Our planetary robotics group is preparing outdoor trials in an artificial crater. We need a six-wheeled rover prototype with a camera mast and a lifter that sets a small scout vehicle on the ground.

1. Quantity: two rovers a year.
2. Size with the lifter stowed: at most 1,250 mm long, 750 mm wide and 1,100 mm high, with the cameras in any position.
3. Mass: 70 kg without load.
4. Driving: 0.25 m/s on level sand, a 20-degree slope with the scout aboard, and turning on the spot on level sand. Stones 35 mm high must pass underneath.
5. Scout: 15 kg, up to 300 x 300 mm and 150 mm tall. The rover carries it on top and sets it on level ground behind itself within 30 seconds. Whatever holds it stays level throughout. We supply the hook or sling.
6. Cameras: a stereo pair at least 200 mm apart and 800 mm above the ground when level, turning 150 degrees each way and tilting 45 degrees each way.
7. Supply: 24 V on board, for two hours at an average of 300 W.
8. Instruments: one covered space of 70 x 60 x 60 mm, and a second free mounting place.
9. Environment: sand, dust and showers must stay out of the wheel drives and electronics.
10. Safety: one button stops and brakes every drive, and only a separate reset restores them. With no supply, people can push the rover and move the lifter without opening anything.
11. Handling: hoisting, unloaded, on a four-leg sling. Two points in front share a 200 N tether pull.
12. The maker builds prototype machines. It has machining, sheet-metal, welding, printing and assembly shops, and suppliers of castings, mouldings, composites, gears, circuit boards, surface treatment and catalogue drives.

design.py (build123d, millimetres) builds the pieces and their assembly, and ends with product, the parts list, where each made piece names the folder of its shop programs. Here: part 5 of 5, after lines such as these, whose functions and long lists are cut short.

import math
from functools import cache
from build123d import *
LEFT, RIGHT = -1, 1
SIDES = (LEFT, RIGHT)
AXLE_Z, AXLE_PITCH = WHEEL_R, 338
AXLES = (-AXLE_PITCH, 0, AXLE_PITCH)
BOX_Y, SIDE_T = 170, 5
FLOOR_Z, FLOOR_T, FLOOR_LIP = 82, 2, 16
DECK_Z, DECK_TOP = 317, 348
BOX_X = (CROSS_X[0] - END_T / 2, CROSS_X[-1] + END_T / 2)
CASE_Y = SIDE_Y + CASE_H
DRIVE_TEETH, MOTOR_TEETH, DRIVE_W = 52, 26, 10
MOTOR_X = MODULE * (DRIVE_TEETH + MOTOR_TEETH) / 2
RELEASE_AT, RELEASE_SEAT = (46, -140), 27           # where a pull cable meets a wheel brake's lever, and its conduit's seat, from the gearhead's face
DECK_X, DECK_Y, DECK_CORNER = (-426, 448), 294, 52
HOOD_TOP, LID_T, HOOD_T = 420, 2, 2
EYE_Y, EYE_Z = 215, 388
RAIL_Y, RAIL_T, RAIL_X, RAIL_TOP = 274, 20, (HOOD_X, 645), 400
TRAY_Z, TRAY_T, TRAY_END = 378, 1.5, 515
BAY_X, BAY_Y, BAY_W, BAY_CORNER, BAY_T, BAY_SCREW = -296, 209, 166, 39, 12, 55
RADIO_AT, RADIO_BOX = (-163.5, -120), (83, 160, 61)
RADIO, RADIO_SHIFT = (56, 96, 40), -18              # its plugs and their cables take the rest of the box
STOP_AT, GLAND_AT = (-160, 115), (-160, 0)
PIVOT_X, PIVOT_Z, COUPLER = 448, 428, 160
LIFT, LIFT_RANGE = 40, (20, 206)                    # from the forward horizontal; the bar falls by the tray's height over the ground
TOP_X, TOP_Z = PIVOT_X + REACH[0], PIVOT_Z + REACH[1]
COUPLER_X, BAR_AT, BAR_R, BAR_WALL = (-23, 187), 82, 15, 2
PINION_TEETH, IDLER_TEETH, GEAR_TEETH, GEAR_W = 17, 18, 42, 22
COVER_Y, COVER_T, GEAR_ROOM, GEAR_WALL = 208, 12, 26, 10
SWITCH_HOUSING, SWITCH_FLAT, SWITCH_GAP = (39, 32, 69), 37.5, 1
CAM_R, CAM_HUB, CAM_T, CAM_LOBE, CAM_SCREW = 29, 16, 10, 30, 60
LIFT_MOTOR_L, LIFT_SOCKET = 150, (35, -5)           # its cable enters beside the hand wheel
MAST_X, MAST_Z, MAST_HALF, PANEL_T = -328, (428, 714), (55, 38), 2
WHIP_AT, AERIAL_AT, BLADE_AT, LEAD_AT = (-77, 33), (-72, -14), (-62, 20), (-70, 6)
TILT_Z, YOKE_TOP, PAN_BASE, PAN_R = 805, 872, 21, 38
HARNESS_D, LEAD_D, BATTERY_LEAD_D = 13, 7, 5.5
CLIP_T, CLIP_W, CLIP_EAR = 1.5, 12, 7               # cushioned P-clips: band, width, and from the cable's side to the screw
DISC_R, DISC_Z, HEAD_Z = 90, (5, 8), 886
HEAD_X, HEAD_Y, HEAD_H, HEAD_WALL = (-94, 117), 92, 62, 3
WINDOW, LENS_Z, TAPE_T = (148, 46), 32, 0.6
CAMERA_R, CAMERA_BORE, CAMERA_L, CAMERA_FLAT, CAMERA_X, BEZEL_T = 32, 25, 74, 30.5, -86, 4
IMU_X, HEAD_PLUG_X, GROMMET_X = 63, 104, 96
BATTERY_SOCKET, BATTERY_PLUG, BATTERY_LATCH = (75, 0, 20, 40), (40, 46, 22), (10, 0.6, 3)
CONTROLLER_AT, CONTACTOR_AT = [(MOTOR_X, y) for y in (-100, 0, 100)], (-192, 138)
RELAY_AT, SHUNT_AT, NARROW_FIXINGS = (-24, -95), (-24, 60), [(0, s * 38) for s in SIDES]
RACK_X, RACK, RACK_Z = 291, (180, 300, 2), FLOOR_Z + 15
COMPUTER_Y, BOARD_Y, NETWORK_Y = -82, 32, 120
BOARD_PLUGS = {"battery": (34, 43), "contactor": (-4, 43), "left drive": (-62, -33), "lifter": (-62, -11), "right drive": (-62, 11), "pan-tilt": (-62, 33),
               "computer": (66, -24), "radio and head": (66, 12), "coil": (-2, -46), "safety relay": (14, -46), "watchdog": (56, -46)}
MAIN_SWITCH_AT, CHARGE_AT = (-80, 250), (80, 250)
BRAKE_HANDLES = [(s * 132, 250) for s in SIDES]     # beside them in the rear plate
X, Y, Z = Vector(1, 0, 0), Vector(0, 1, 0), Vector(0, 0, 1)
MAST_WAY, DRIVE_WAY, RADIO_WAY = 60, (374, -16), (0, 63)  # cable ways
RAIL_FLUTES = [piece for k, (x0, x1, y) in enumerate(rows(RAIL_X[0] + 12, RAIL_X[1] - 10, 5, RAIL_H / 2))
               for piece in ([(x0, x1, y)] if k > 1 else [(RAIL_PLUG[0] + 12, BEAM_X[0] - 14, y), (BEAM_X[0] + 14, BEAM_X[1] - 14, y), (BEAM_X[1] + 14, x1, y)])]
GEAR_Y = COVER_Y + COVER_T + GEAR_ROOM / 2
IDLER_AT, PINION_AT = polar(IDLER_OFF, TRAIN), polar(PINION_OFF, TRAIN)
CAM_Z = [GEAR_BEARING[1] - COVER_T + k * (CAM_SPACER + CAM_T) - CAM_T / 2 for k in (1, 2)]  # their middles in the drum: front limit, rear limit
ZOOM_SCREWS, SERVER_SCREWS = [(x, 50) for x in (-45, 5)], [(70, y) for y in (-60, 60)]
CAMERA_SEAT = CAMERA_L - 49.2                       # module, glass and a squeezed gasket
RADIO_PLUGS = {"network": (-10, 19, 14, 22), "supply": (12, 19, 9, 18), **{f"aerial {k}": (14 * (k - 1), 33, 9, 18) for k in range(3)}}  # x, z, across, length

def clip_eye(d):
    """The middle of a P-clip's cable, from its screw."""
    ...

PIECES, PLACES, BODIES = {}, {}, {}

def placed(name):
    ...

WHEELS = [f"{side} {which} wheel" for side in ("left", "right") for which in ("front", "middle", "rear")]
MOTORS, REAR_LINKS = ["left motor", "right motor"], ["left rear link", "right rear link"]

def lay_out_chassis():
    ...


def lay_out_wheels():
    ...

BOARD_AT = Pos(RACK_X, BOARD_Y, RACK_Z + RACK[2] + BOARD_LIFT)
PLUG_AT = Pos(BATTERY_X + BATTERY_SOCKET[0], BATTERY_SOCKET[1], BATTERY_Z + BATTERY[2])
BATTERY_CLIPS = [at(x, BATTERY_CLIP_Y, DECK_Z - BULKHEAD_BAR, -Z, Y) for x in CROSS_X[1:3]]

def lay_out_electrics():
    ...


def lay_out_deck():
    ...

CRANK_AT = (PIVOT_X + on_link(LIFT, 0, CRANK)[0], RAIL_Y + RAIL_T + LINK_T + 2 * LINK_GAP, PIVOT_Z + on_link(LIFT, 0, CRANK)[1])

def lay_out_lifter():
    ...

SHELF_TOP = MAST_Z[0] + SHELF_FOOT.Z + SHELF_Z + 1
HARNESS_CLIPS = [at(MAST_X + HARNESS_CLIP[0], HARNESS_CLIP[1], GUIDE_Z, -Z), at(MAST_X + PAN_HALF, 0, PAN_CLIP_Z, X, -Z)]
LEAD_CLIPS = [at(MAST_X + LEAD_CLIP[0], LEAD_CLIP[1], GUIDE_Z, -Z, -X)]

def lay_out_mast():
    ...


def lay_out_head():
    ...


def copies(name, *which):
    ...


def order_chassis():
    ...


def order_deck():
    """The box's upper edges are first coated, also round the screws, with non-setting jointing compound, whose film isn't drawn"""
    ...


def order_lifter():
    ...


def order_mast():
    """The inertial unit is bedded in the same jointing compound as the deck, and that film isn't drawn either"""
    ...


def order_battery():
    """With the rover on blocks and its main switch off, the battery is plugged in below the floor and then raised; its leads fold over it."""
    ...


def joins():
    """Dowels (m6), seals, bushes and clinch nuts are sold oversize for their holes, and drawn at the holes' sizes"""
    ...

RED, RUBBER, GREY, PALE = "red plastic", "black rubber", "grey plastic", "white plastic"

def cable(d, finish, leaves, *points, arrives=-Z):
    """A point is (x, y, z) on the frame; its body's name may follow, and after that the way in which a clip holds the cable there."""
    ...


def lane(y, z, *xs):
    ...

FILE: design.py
def cables():
    plug = lambda name, dx=0, dy=0: (RACK_X + BOARD_PLUGS[name][0] + dx, BOARD_Y + BOARD_PLUGS[name][1] + dy, BOARD_AT.position.Z + 12)
    inlet = lambda k, dy=0: (CONTROLLER_AT[k][0] - 48, CONTROLLER_AT[k][1] + dy, FLOOR_Z + 32)
    outlet = lambda k, dy=0: (CONTROLLER_AT[k][0] + 48, CONTROLLER_AT[k][1] + dy, FLOOR_Z + 32)
    stud = lambda dx: (CONTACTOR_AT[0] + dx, CONTACTOR_AT[1], FLOOR_Z + 58)
    switch, socket = (lambda dy, at=at: (BOX_X[1] - 40, at[0] + dy, at[1]) for at in (MAIN_SWITCH_AT, CHARGE_AT))
    computer = lambda dy: (RACK_X - 55, COMPUTER_Y + dy, RACK_Z + 54)
    network = lambda dx: (RACK_X + dx, NETWORK_Y + 12, RACK_Z + 36)
    relay = lambda dx, dy: (RELAY_AT[0] + dx, RELAY_AT[1] + dy, FLOOR_Z + 98)
    coil = lambda dy: [(CONTACTOR_AT[0] + dx, CONTACTOR_AT[1] + dy, z) for dx, z in ((70, 120), (28, 112))]
    way, pinion = DRIVE_WAY, (PIVOT_X + PINION_AT[0], PIVOT_Z + PINION_AT[1])
    head = lambda x, y, z: (MAST_X + x, y, HEAD_Z + z, "head")
    radio_way = lambda dx, dy, *zs: [(RADIO_AT[0] + RADIO_WAY[0] + dx, RADIO_AT[1] + RADIO_WAY[1] + dy, z) for z in zs]
    jack = lambda x, z, _, length: (RADIO_AT[0] + x, RADIO_AT[1] + RADIO_SHIFT + RADIO[1] / 2 + length, HOOD_TOP + z)
    riser = lambda dx, dy: [(way[0] + dx, way[1] + dy, z, "frame", Z) for z in (DECK_Z + 9, TRAY_Z)]
    through = lambda clip, d, way, body="frame": [(*(clip * Pos(clip_eye(d))).position + way * s * CLIP_W / 2, body, way) for s in SIDES]
    # The battery's leads lie one over the other. From the plug to the first clip they are 390 long; 345 reach a pack that is 230 lower.
    outlet_at = PLUG_AT.position + (-BATTERY_PLUG[0] / 2, 0, BATTERY_PLUG[2] - 8)
    bight = [tuple(outlet_at), (-190, 4, 264), (-245, -12, 267), (-262, -62, 272), (-225, -108, 280), (-150, -110, 288),
             *[p for clip in BATTERY_CLIPS for p in through(clip, 2 * BATTERY_LEAD_D, X)]]
    pack = lambda s: [(x, y, z + s * BATTERY_LEAD_D / 2, *held) for x, y, z, *held in bight]
    supply = [
        cable(BATTERY_LEAD_D, RED, -X, *pack(1), (250, -103, 292), (318, -88, 258), switch(-6), arrives=X),
        cable(5.5, RED, -X, switch(6), (322, -50, 246), (321, 45, 215), plug("battery", -3.6)),
        cable(BATTERY_LEAD_D, RUBBER, -X, *pack(-1), (238, -94, 281), (282, -40, 286), (304, 34, 282), (326, 72, 225), plug("battery", 3.6)),
        cable(5.5, RED, -X, socket(-6), (325, 40, 266), (322, -55, 268), switch(-6), arrives=X),
        cable(5.5, RUBBER, -X, socket(6), (331, 84, 222), plug("battery", 3.6)),
        *[cable(5.5, RED, Z, plug("contactor", 3.6 * s), *lane(124 - 5 * s, 222 + 8 * s, 200, -110), stud(-15 * s)) for s in SIDES],
        cable(7, RUBBER, Z, plug("left drive"), (187, -25, 225), (70, -84, 236), inlet(0, 14)),
        cable(7, RUBBER, Z, plug("lifter"), (187, 20, 225), (70, 14, 236), inlet(1, 14)),
        cable(7, RUBBER, Z, plug("right drive"), (187, 45, 225), (70, 110, 206), inlet(2, 14)),
        cable(5, RUBBER, Z, inlet(1, 21), (4, 28, 160), (SHUNT_AT[0], SHUNT_AT[1] - 25, FLOOR_Z + 43)),
        cable(4, GREY, Z, plug("computer", 0, -5), (330, -30, 195), (265, -50, 195), computer(32)),
        cable(4, GREY, Z, plug("computer", 0, 5), (350, 45, 178), (335, 105, 178), network(32)),
        cable(4, GREY, Z, plug("watchdog"), (310, -42, 182), (260, -62, 185), computer(16)),
        cable(5, GREY, Z, computer(0), (248, -40, 240), (260, 95, 245), network(-30)),
    ]
    safety = [
        cable(4, GREY, Z, plug("coil"), (280, 40, 235), *lane(142, 205, 187, -60), *coil(6), arrives=-X),
        cable(4, GREY, Z, relay(-5, 40), (-36, 10, 225), (-60, 112, 195), *coil(-6), arrives=-X),
        cable(5, GREY, Z, plug("safety relay"), (280, -50, 225), *lane(-70, 250, 187, 30), relay(5, 40)),
        cable(4, GREY, Z, computer(-12), *lane(-124, 225, 187, 20), relay(5, -24)),
        cable(5, GREY, Z, relay(-5, 32), (-60, 30, 275), (STOP_AT[0] + 14, STOP_AT[1] - 16, 315), (*STOP_AT, HOOD_TOP - 42), arrives=Z),
        cable(4, GREY, Z, relay(-5, 24), (-60, 20, 268), (-185, 90, 320), (-215, 110, 372), (BAY_X + 10, 140, EYE_Z), (BAY_X, DECK_Y - 42, EYE_Z), arrives=Y),
        cable(4, GREY, Z, relay(5, -40), (6, -116, 210), inlet(0, 5)),
        *[cable(4, GREY, Z, inlet(k, 5), (inlet(k)[0] - 18, inlet(k)[1] + 55, 172), inlet(k + 1, 5)) for k in (0, 1)],
    ]
    bus = [
        cable(4, GREY, Z, computer(-24), *lane(-112, 215, 187, 70), inlet(0, -16)),
        *[cable(4, GREY, Z, inlet(k, -4), (inlet(k)[0] - 10, inlet(k)[1] + 40, 160), inlet(k + 1, -16)) for k in (0, 1)],
    ]
    motors = [
        *[cable(d, RUBBER, Z, outlet(k, s * dy), (outlet(k)[0], s * (96 + dy), 190), (104 + dx / 2, s * (76 + dy / 2), 222), (MOTOR_X + dx, s * (BOX_Y - 115), AXLE_Z + 38))
          for k, s in ((0, LEFT), (2, RIGHT)) for d, dx, dy in ((7, -5, -12), (5, 6, 12))],
        cable(7, RUBBER, Z, outlet(1, -20), (140, -22, 230), (187, -20, 262), (way[0] - 45, way[1] - 4, 280), *riser(-1, -4), (way[0] + 4, way[1] - 13, 399),
              (pinion[0] + LIFT_SOCKET[0], LIFT_MOTOR_L - COVER_Y, pinion[1] + LIFT_SOCKET[1]), arrives=-Y),
        cable(4, RUBBER, Z, outlet(1, -6), (136, -30, 242), (187, -32, 272), (way[0] - 40, way[1] + 4, 280), *riser(5, 0), (way[0] + 19, way[1] - 4, 401), (413, -50, 395),
              (397, -95, 398), (PIVOT_X - 27, -120, PIVOT_Z - 10), arrives=X),
        *[cable(3, RUBBER, Z, outlet(1, 8 + 6 * k), (132, -38, 252 + 4 * k), (187, -42, 280 + 4 * k), (way[0] - 45, way[1] + 10 + 3 * k, 286), *riser(2 - 4 * k, 5),
                (way[0] + 16, way[1] + 10, 398 + 3 * k), (440, -30 + 4 * k, 388), (500 + 6 * k, -100, 388), (PIVOT_X + 82, z - COVER_Y + 18, PIVOT_Z - 14),
                (PIVOT_X + CAM_R + SWITCH_GAP + 30, z - COVER_Y, PIVOT_Z), arrives=-X) for k, z in enumerate(CAM_Z)],
    ]
    lever = lambda s, dx: (MOTOR_X + dx, s * (BOX_Y + RELEASE_AT[1]), AXLE_Z + RELEASE_AT[0])
    releases = [c for s, (y, z) in zip(SIDES, BRAKE_HANDLES) for c in (
        cable(5, RUBBER, -X, (BOX_X[1] - 24, y, z), (290, s * 122, 226), (187, s * 70, 198), lever(s, RELEASE_SEAT), arrives=-X),
        cable(1.5, "stainless steel", -X, lever(s, RELEASE_SEAT - 4), lever(s, 5), arrives=-X))]
    lead = lambda k, dx, dy, *points: cable(2.8, PALE, Y, jack(*RADIO_PLUGS[f"aerial {k}"]), *radio_way(dx, dy, HOOD_TOP + 16, HOOD_TOP, HOOD_TOP - 14),
                                            (-215, -40, 379 + 3 * k), (-345, -16, 379 + 3 * k), *points, arrives=Z)
    radio = [
        *[cable(d, GREY, Z, start, bend, *lane(y, 278, 187, -60), *radio_way(dx + 14, dy, 330), *radio_way(dx, dy, HOOD_TOP - 30, HOOD_TOP - 4, HOOD_TOP + 3),
                jack(*RADIO_PLUGS[name]), arrives=-Y)
          for name, d, start, bend, y, dx, dy in (("supply", 4, plug("radio and head", 0, -5), (300, 0, 270), -74, 6, -2),
                                                  ("network", 5, network(10), (285, 60, 262), -48, -5, 3))],
        *[lead(k, dx, -5, (MAST_X + LEAD_AT[0], LEAD_AT[1] + dy, HOOD_TOP - 4), (MAST_X + LEAD_AT[0], LEAD_AT[1] + dy, MAST_Z[0] + 6), (MAST_X + x, y, SHELF_TOP - 40),
               (MAST_X + x, y, SHELF_TOP - stud)) for k, dx, dy, (x, y), stud in ((0, -3, -1.5, AERIAL_AT, 14), (1, 1, 1.5, BLADE_AT, 10))],
        lead(2, 4, 4, (MAST_X + WHIP_AT[0] + 10, WHIP_AT[1] - 14, 388), (MAST_X + WHIP_AT[0], WHIP_AT[1], HOOD_TOP)),
    ]
    # The pan loops of both mast cables start under the guide, below the head's lowest corner. The harness's loop lies behind the unit, and ends in a clip on
    # the pan body. From there to the head's plug, harness and tail hang free for 250; 210 reach the head when it looks fully down
    fixed = lambda *points: [(MAST_X + x, y, z) for x, y, z in points]
    panning = lambda *points: [(*p, "pan body") for p in fixed(*points)]
    fork, rising = panning((60, -102, 807))[0], Vector(0.55, -0.12, 0.83)
    mast = [
        cable(LEAD_D, RUBBER, Z, plug("pan-tilt"), (187, 80, 260), *lane(22, 286, -60, -130, -270), (MAST_X + 6, 4, DECK_TOP), (MAST_X, 0, HOOD_TOP - 30),
              (MAST_X, 0, HOOD_TOP + 6), (MAST_X, 0, HOOD_TOP + 44), *fixed((-10, -18, 530), (12, -27, 631), (42, 8, 664), (49, 14, 702)),
              *through(LEAD_CLIPS[0], LEAD_D, -Y), *fixed((66, -80, 710), (108, -135, 716)), *panning((128, -160, 762), (98, -135, 795), (62, -78, 762), (16, -56.5, 752)),
              arrives=-X),
        cable(4, GREY, Z, inlet(2, -4), (10, 84, 215), (-60, 40, 266), (-130, 22, 286), arrives=-X),
        cable(5, GREY, Z, network(-10), *lane(95, 280, 187, -60), (GLAND_AT[0] + 8, 14, 335), (GLAND_AT[0], 3, HOOD_TOP - 8), arrives=Z),
        cable(5, GREY, Z, plug("radio and head", 0, 5), (310, 46, 260), *lane(44, 280, 187, -60), (GLAND_AT[0] + 12, 4, 330), (GLAND_AT[0], -3, HOOD_TOP - 8), arrives=Z),
        cable(HARNESS_D, "#d5dcdc plastic", Z, (*GLAND_AT, HOOD_TOP - 8), (*GLAND_AT, HOOD_TOP + 26, "frame", Z),
              *fixed((166, 0, 472), (146, -5, 536), (109, -44, 614), (86, -50, 686)),
              *through(HARNESS_CLIPS[0], HARNESS_D, Y), *fixed((88, 49, 712), (110, 125, 703), (81, 163, 713)), *panning((37, 160, 735), (15, 116, 758), (42, 42, 767)),
              *through(HARNESS_CLIPS[1], HARNESS_D, -Y, "pan body"), *panning((43, -80, 776)), fork, arrives=rising),
        cable(6, PALE, rising, fork, head(HEAD_PLUG_X, 0, -23), arrives=Z),
    ]
    cameras = [
        cable(6, RUBBER, Z, head(HEAD_PLUG_X, 0, 0), head(100, 0, 26), head(SERVER_SCREWS[0][0] + 8, 0, HEAD_WALL + 22), arrives=Vector(-0.7, 0, -0.7)),
        cable(3, RUBBER, Z, head(IMU_X, 0, HEAD_WALL + 22), head(IMU_X, 0, HEAD_H + HEAD_WALL), arrives=Z),
        cable(4, RUBBER, Z, head(60, 50, HEAD_WALL + 22), head(48, 50, 42), head(25, 50, 42), arrives=-X),
        *[cable(6, RUBBER, X, head(CAMERA_X + CAMERA_L - CAMERA_SEAT, s * (HEAD_Y + CAMERA_FLAT), LENS_Z),
                head(CAMERA_X + CAMERA_L + 20, s * (HEAD_Y + CAMERA_FLAT), LENS_Z), head(72, s * (HEAD_Y + 26), LENS_Z - 4),
                head(GROMMET_X, s * HEAD_Y, LENS_Z), head(92, s * 60, LENS_Z + 6), head(78, s * 40, HEAD_WALL + 22), arrives=Vector(-0.4, -0.6 * s, -0.7))
          for s in SIDES],
    ]
    return supply + safety + bus + motors + releases + radio + mast + cameras


if __name__ == "__main__":
    lay_out_chassis()
    lay_out_wheels()
    lay_out_electrics()
    lay_out_deck()
    lay_out_lifter()
    lay_out_mast()
    lay_out_head()
    assembly = Compound(children=[
        *placed("Floor"),  # Floor
        *placed("Front plate"),  # Front plate
        *placed("Bulkhead"),  # Bulkhead
        *placed("Rear plate"),  # Rear plate
        *placed("Vent"),  # Vent
        *placed("Left side plate"),  # Left side plate
        *placed("Right side plate"),  # Right side plate
        *placed("Floor screw, thread lock"),  # Floor screw, thread lock
        *placed("Side screw, thread lock"),  # Side screw, thread lock
        *placed("Floor nut"),  # Floor nut
        *placed("Chain case"),  # Chain case
        *placed("Case seal"),  # Case seal
        *placed("Case screw, thread lock"),  # Case screw, thread lock
        *placed("Case dowel"),  # Case dowel
        *placed("Oil hole nut"),  # Oil hole nut
        *placed("Oil hole screw, thread lock"),  # Oil hole screw, thread lock
        *placed("Grease nipple"),  # Grease nipple
        *placed("Floor sealant"),  # Floor sealant
        *placed("Bearing cup"),  # Bearing cup
        *placed("Cup screw"),  # Cup screw
        *placed("Bearing housing"),  # Bearing housing
        *placed("Housing screw, thread lock"),  # Housing screw, thread lock
        *placed("Inner bearing cone"),  # Inner bearing cone
        *placed("Inner bearing race"),  # Inner bearing race
        *placed("Outer bearing cone"),  # Outer bearing cone
        *placed("Outer bearing race"),  # Outer bearing race
        *placed("Bearing circlip"),  # Bearing circlip
        *placed("Lip seal"),  # Lip seal
        *placed("Axle"),  # Axle
        *placed("Sprocket key"),  # Sprocket key
        *placed("Hub key"),  # Hub key
        *placed("Axle sprocket"),  # Axle sprocket
        *placed("Drive gear"),  # Drive gear
        *placed("Drive sprocket"),  # Drive sprocket
        *placed("Sprocket screw, thread lock"),  # Sprocket screw, thread lock
        *placed("Drive motor"),  # Drive motor
        *placed("Drive motor shaft"),  # Drive motor shaft
        *placed("Motor screw, thread lock"),  # Motor screw, thread lock
        *placed("Motor pinion"),  # Motor pinion
        *placed("Pinion set screw, thread lock"),  # Pinion set screw, thread lock
        *placed("Motor bearing cone"),  # Motor bearing cone
        *placed("Motor bearing race"),  # Motor bearing race
        *placed("Wheel chain"),  # Wheel chain
        *placed("Tensioner post"),  # Tensioner post
        *placed("Tensioner roller"),  # Tensioner roller
        *placed("Tensioner plate"),  # Tensioner plate
        *placed("Tensioner screw"),  # Tensioner screw
        *placed("Hub"),  # Hub
        *placed("Axle washer"),  # Axle washer
        *placed("Axle screw, thread lock"),  # Axle screw, thread lock
        *placed("Right-hand wheel"),  # Right-hand wheel
        *placed("Straight wheel"),  # Straight wheel
        *placed("Left-hand wheel"),  # Left-hand wheel
        *placed("Wheel screw, thread lock"),  # Wheel screw, thread lock
        *placed("Battery cradle"),  # Battery cradle
        *placed("Cradle seal"),  # Cradle seal
        *placed("Cradle screw, thread lock"),  # Cradle screw, thread lock
        *placed("Battery"),  # Battery
        *placed("Battery plug"),  # Battery plug
        *placed("Battery lead clip"),  # Battery lead clip
        *placed("Battery lead clip screw, thread lock"),  # Battery lead clip screw, thread lock
        *placed("Battery rod, thread lock"),  # Battery rod, thread lock
        *placed("Battery bar"),  # Battery bar
        *placed("Battery nut"),  # Battery nut
        *placed("Motor controller"),  # Motor controller
        *placed("Contactor"),  # Contactor
        *placed("Safety relay"),  # Safety relay
        *placed("Shunt regulator"),  # Shunt regulator
        *placed("Unit screw, thread lock"),  # Unit screw, thread lock
        *placed("Isolator"),  # Isolator
        *placed("Electronics rack"),  # Electronics rack
        *placed("Rack screw, thread lock"),  # Rack screw, thread lock
        *placed("Computer"),  # Computer
        *placed("Network switch"),  # Network switch
        *placed("Rack unit screw, thread lock"),  # Rack unit screw, thread lock
        *placed("Power board"),  # Power board
        *placed("Board spacer"),  # Board spacer
        *placed("Board screw, thread lock"),  # Board screw, thread lock
        *placed("Main switch"),  # Main switch
        *placed("Charging socket"),  # Charging socket
        *placed("Panel screw"),  # Panel screw
        *placed("Wheel brake release handle"),  # Wheel brake release handle
        *placed("Release handle nut"),  # Release handle nut
        *placed("Fuse door seal"),  # Fuse door seal
        *placed("Fuse door"),  # Fuse door
        *placed("Fuse door nut"),  # Fuse door nut
        *placed("Fuse door screw"),  # Fuse door screw
        *placed("Deck"),  # Deck
        *placed("Deck screw"),  # Deck screw
        *placed("Middle hatch seal"),  # Middle hatch seal
        *placed("Middle hatch cover"),  # Middle hatch cover
        *placed("Rear hatch seal"),  # Rear hatch seal
        *placed("Rear hatch cover"),  # Rear hatch cover
        *placed("Hatch nut"),  # Hatch nut
        *placed("Hatch screw, thread lock"),  # Hatch screw, thread lock
        *placed("Hood seal"),  # Hood seal
        *placed("Deck gland"),  # Deck gland
        *placed("Deck gland nut"),  # Deck gland nut
        *placed("Hood spacer"),  # Hood spacer
        *placed("Tray spacer"),  # Tray spacer
        *placed("Hood front"),  # Hood front
        *placed("Hood rear"),  # Hood rear
        *placed("Hood lid"),  # Hood lid
        *placed("Hood nut"),  # Hood nut
        *placed("Hood screw, thread lock"),  # Hood screw, thread lock
        *placed("Ring eye, thread lock"),  # Ring eye, thread lock
        *placed("Eye block"),  # Eye block
        *placed("Eye block screw"),  # Eye block screw
        *placed("Stop button"),  # Stop button
        *placed("Reset button"),  # Reset button
        *placed("Stop button nut"),  # Stop button nut
        *placed("Harness gland"),  # Harness gland
        *placed("Gland nut"),  # Gland nut
        *placed("Mast gland"),  # Mast gland
        *placed("Mast gland nut"),  # Mast gland nut
        *placed("Aerial grommet"),  # Aerial grommet
        *placed("Radio"),  # Radio
        *placed("Radio grommet"),  # Radio grommet
        *placed("Radio box seal"),  # Radio box seal
        *placed("Radio box"),  # Radio box
        *placed("Radio screw, thread lock"),  # Radio screw, thread lock
        *placed("Bay plate"),  # Bay plate
        *placed("Bay screw"),  # Bay screw
        *placed("Payload foot"),  # Payload foot
        *placed("Foot screw"),  # Foot screw
        *placed("Payload plate"),  # Payload plate
        *placed("Payload seal"),  # Payload seal
        *placed("Payload box"),  # Payload box
        *placed("Payload screw"),  # Payload screw
        *placed("Post"),  # Post
        *placed("Post screw, thread lock"),  # Post screw, thread lock
        *placed("Left rail"),  # Left rail
        *placed("Right rail"),  # Right rail
        *placed("Rail screw"),  # Rail screw
        *placed("Rear rail screw"),  # Rear rail screw
        *placed("Rail face screw, thread lock"),  # Rail face screw, thread lock
        *placed("Hoisting thread plug"),  # Hoisting thread plug
        *placed("Beam"),  # Beam
        *placed("Rear beam"),  # Rear beam
        *placed("Beam screw, thread lock"),  # Beam screw, thread lock
        *placed("Beam dowel"),  # Beam dowel
        *placed("Rear beam dowel"),  # Rear beam dowel
        *placed("Stop pad"),  # Stop pad
        *placed("Tray"),  # Tray
        *placed("Rear tray"),  # Rear tray
        *placed("Tray grommet"),  # Tray grommet
        *placed("Tray screw, thread lock"),  # Tray screw, thread lock
        *placed("Left bracket"),  # Left bracket
        *placed("Right bracket"),  # Right bracket
        *placed("Bracket screw"),  # Bracket screw
        *placed("Pivot plate"),  # Pivot plate
        *placed("Plate screw, thread lock"),  # Plate screw, thread lock
        *placed("Shaft bush"),  # Shaft bush
        *placed("Cross shaft"),  # Cross shaft
        *placed("Link key"),  # Link key
        *placed("Gear key"),  # Gear key
        *placed("Crank key"),  # Crank key
        *placed("Forward link"),  # Forward link
        *placed("Link set screw, thread lock"),  # Link set screw, thread lock
        *placed("Left rear link"),  # Left rear link
        *placed("Right rear link"),  # Right rear link
        *placed("Coupler"),  # Coupler
        *placed("Cross bar"),  # Cross bar
        *placed("Bar end"),  # Bar end
        *placed("Bar dowel"),  # Bar dowel
        *placed("Bar screw, thread lock"),  # Bar screw, thread lock
        *placed("Crank"),  # Crank
        *placed("Crank set screw, thread lock"),  # Crank set screw, thread lock
        *placed("Crank pin"),  # Crank pin
        *placed("Coupling rod"),  # Coupling rod
        *placed("Pivot pin"),  # Pivot pin
        *placed("Pin screw"),  # Pin screw
        *placed("Link bush"),  # Link bush
        *placed("Rod bush"),  # Rod bush
        *placed("Thrust washer"),  # Thrust washer
        *placed("Pivot cap"),  # Pivot cap
        *placed("Cap screw, thread lock"),  # Cap screw, thread lock
        *placed("Gear cover"),  # Gear cover
        *placed("Gear case"),  # Gear case
        *placed("Gear case screw"),  # Gear case screw
        *placed("Gear case dowel"),  # Gear case dowel
        *placed("Torque post"),  # Torque post
        *placed("Torque cushion"),  # Torque cushion
        *placed("Torque washer"),  # Torque washer
        *placed("Torque screw, thread lock"),  # Torque screw, thread lock
        *placed("Gear bearing cone"),  # Gear bearing cone
        *placed("Gear bearing race"),  # Gear bearing race
        *placed("Gear shim"),  # Gear shim
        *placed("Lift gear"),  # Lift gear
        *placed("Stop pin"),  # Stop pin
        *placed("Stop buffer"),  # Stop buffer
        *placed("Idler pin"),  # Idler pin
        *placed("Idler"),  # Idler
        *placed("Idler bush"),  # Idler bush
        *placed("Lift motor"),  # Lift motor
        *placed("Lift motor flange"),  # Lift motor flange
        *placed("Lift motor brake"),  # Lift motor brake
        *placed("Lift brake release"),  # Lift brake release
        *placed("Lift hand wheel"),  # Lift hand wheel
        *placed("Lift motor shaft"),  # Lift motor shaft
        *placed("Lift motor screw, thread lock"),  # Lift motor screw, thread lock
        *placed("Pinion"),  # Pinion
        *placed("Pinion bearing cone"),  # Pinion bearing cone
        *placed("Pinion bearing race"),  # Pinion bearing race
        *placed("Switch housing"),  # Switch housing
        *placed("Switch housing screw, thread lock"),  # Switch housing screw, thread lock
        *placed("Link spacer"),  # Link spacer
        *placed("Cam spacer"),  # Cam spacer
        *placed("Limit cam"),  # Limit cam
        *placed("Cam set screw, thread lock"),  # Cam set screw, thread lock
        *placed("Limit switch"),  # Limit switch
        *placed("Switch nut"),  # Switch nut
        *placed("Drum stopper"),  # Drum stopper
        *placed("Stator coupling"),  # Stator coupling
        *placed("Coupling screw, thread lock"),  # Coupling screw, thread lock
        *placed("Encoder"),  # Encoder
        *placed("Encoder hub"),  # Encoder hub
        *placed("Encoder set screw, thread lock"),  # Encoder set screw, thread lock
        *placed("Encoder screw"),  # Encoder screw
        *placed("Mast foot"),  # Mast foot
        *placed("Mast foot screw"),  # Mast foot screw
        *placed("Mast top"),  # Mast top
        *placed("Mast panel"),  # Mast panel
        *placed("Mast screw, thread lock"),  # Mast screw, thread lock
        *placed("Mast rivet"),  # Mast rivet
        *placed("Aerial shelf"),  # Aerial shelf
        *placed("Shelf screw"),  # Shelf screw
        *placed("Shelf nut"),  # Shelf nut
        *placed("Stub aerial"),  # Stub aerial
        *placed("Rod aerial"),  # Rod aerial
        *placed("Blade aerial"),  # Blade aerial
        *placed("Aerial nut"),  # Aerial nut
        *placed("Pan-tilt base"),  # Pan-tilt base
        *placed("Pan-tilt body"),  # Pan-tilt body
        *placed("Pan-tilt plug"),  # Pan-tilt plug
        *placed("Pan-tilt yoke"),  # Pan-tilt yoke
        *placed("Pan base screw, thread lock"),  # Pan base screw, thread lock
        *placed("Cable guide"),  # Cable guide
        *placed("Guide screw, thread lock"),  # Guide screw, thread lock
        *placed("Harness clip"),  # Harness clip
        *placed("Harness clip screw, thread lock"),  # Harness clip screw, thread lock
        *placed("Pan-tilt lead clip"),  # Pan-tilt lead clip
        *placed("Pan-tilt lead clip screw, thread lock"),  # Pan-tilt lead clip screw, thread lock
        *placed("Edge guard"),  # Edge guard
        *placed("Head disc"),  # Head disc
        *placed("Head box"),  # Head box
        *placed("Head screw, thread lock"),  # Head screw, thread lock
        *placed("Window tape"),  # Window tape
        *placed("Head window"),  # Head window
        *placed("Zoom camera"),  # Zoom camera
        *placed("Video server"),  # Video server
        *placed("Head unit screw"),  # Head unit screw
        *placed("Head plug"),  # Head plug
        *placed("Head plug screw"),  # Head plug screw
        *placed("Head seal"),  # Head seal
        *placed("Head lid"),  # Head lid
        *placed("Head lid screw"),  # Head lid screw
        *placed("Inertial unit"),  # Inertial unit
        *placed("Inertial unit screw"),  # Inertial unit screw
        *placed("Camera housing"),  # Camera housing
        *placed("Camera screw, thread lock"),  # Camera screw, thread lock
        *placed("Stereo camera"),  # Stereo camera
        *placed("Camera glass"),  # Camera glass
        *placed("Camera gasket"),  # Camera gasket
        *placed("Bezel"),  # Bezel
        *placed("Bezel screw"),  # Bezel screw
        *placed("Camera gland"),  # Camera gland
        *placed("Grommet"),  # Grommet
    ])

    def hinge(name, on, moves, point, axis=Y, **more):
        return {"name": name, "type": "hinge", "on": on, "moves": moves, "at": list(point), "axis": list(axis), **more}

    product = {
        "name": "Six-wheeled planetary rover prototype, a skid-steered mobile robot with camera mast and lifter",
        "yearly": 2,
        "pieces": PIECES,
        "bodies": BODIES,
        "joins": joins(),
        "joints": [
            *[hinge(name, "frame", name, (AXLES[k % 3], SIDES[k // 3] * CASE_Y, AXLE_Z), -Y) for k, name in enumerate(WHEELS)],
            *[hinge(name, "frame", name, (MOTOR_X, s * BOX_Y, AXLE_Z), -Y) for s, name in zip(SIDES, MOTORS)],
            hinge("lift", "frame", "forward links", (PIVOT_X, 0, PIVOT_Z), range=[a - LIFT for a in LIFT_RANGE]),
            hinge("top frame", "forward links", "top frame", (TOP_X, 0, TOP_Z)),
            *[hinge(name, "frame", name, (PIVOT_X + COUPLER, s * (RAIL_Y + RAIL_T + 6), PIVOT_Z)) for s, name in zip(SIDES, REAR_LINKS)],
            hinge("coupling rod", "forward links", "coupling rod", CRANK_AT),
            *[hinge(name, "frame", name, (PIVOT_X + x, -GEAR_Y, PIVOT_Z + z)) for name, (x, z) in (("idler", IDLER_AT), ("pinion", PINION_AT))],
            hinge("pan", "frame", "pan body", (MAST_X, 0, MAST_Z[1] + PAN_BASE), Z, range=[-170, 170]),
            hinge("tilt", "pan body", "head", (MAST_X, 0, TILT_Z), range=[-60, 60]),
        ],
        "loops": [*[{"between": [name, "top frame"], "at": [TOP_X + COUPLER, s * (RAIL_Y + RAIL_T + 6), TOP_Z], "axis": [0, 1, 0]} for s, name in zip(SIDES, REAR_LINKS)],
                  {"between": [REAR_LINKS[1], "coupling rod"], "at": [CRANK_AT[0] + COUPLER, *CRANK_AT[1:]], "axis": [0, 1, 0]}],
        "couples": [
            *[c for k in (0, 1) for c in (
                {"follows": MOTORS[k], "drive": WHEELS[3 * k + 1], "ratio": -DRIVE_TEETH / MOTOR_TEETH, "between": [f"Motor pinion-{k + 1}", f"Drive gear-{k + 1}"]},
                *[{"follows": WHEELS[3 * k + 2 * n], "drive": WHEELS[3 * k + 1], "between": copies("Axle sprocket", 2 * k + n) + copies("Drive sprocket", 2 * k + n),
                   "belt": f"Wheel chain-{2 * k + n + 1}"} for n in (0, 1)])],
            {"follows": "idler", "drive": "lift", "ratio": -GEAR_TEETH / IDLER_TEETH, "between": ["Idler-1", "Lift gear-1"]},
            {"follows": "pinion", "drive": "idler", "ratio": -IDLER_TEETH / PINION_TEETH, "between": ["Pinion-1", "Idler-1"]},
        ],
        "drives": [
            # The gearhead's 32 Nm x 52 / 26 at 95 % is 60 Nm a side; 3000 rpm / 160 is 0.29 m/s. A chain drives one wheel: 0.43 kN with a third of that torque,
            # 1.2 kN when the wheel bears half the laden rover and slips, against 8.9 kN that break it.
            *[{"joint": WHEELS[3 * k + 1], "by": [f"Drive motor-{k + 1}", f"Drive motor shaft-{k + 1}"], "rated": 60, "peak": 100, "speed": 112, "brake": True}
              for k in (0, 1)],
            # The gearhead's 44 Nm x 42 / 17 at 93 % is 101 Nm. Past each end of the range lie a switch, at 1.5 degrees, and a buffer, at 3;
            # peak torque and load together put 10 MPa on the front one, and 3 on the rear pair.
            {"joint": "lift", "by": ["Lift motor-1", "Lift motor shaft-1"], "rated": 100, "peak": 150, "speed": 10, "brake": True},
            {"joint": "pan", "by": ["Pan-tilt base-1", "Pan-tilt body-1"], "rated": 10, "peak": 20, "speed": 60, "brake": True},
            {"joint": "tilt", "by": ["Pan-tilt body-1", "Pan-tilt yoke-1"], "rated": 10, "peak": 20, "speed": 60, "brake": True},
        ],
        "tools": [{"on": "Cross bar-1", "at": [TOP_X + BAR_AT, 0, TOP_Z], "payload_kg": 15}],
        "rolls": {"along": [-1, 0, 0], "wheels": [[name, wheel] for name,
                                                  wheel in zip(WHEELS, ("Right-hand wheel-1", "Straight wheel-1", "Left-hand wheel-1", "Left-hand wheel-2",
                                                      "Straight wheel-2", "Right-hand wheel-2"))]},
        "carries": [{"on": ["Tray-1"], "newtons": 150}],
        "cables": cables(),
        "order": [*order_chassis(), *order_deck(), *order_lifter(), *order_mast(), *order_battery()],
        "show": [
            {"move": {"roll": 500, "pan": 50, "tilt": -20, "lift": LIFT_RANGE[0] - LIFT}, "seconds": 1.6},
            {"move": {"pan": -165, "tilt": -35}, "seconds": 1},
            {"move": {"lift": LIFT_RANGE[1] - LIFT}, "seconds": 2},
            {"move": {"lift": 0, "pan": 0, "tilt": 10, "roll": 0}, "seconds": 1.8},
        ],
        "spec": {"grams": 70000, "volts": 24, "watts": 300, "run_hours": 2},
    }
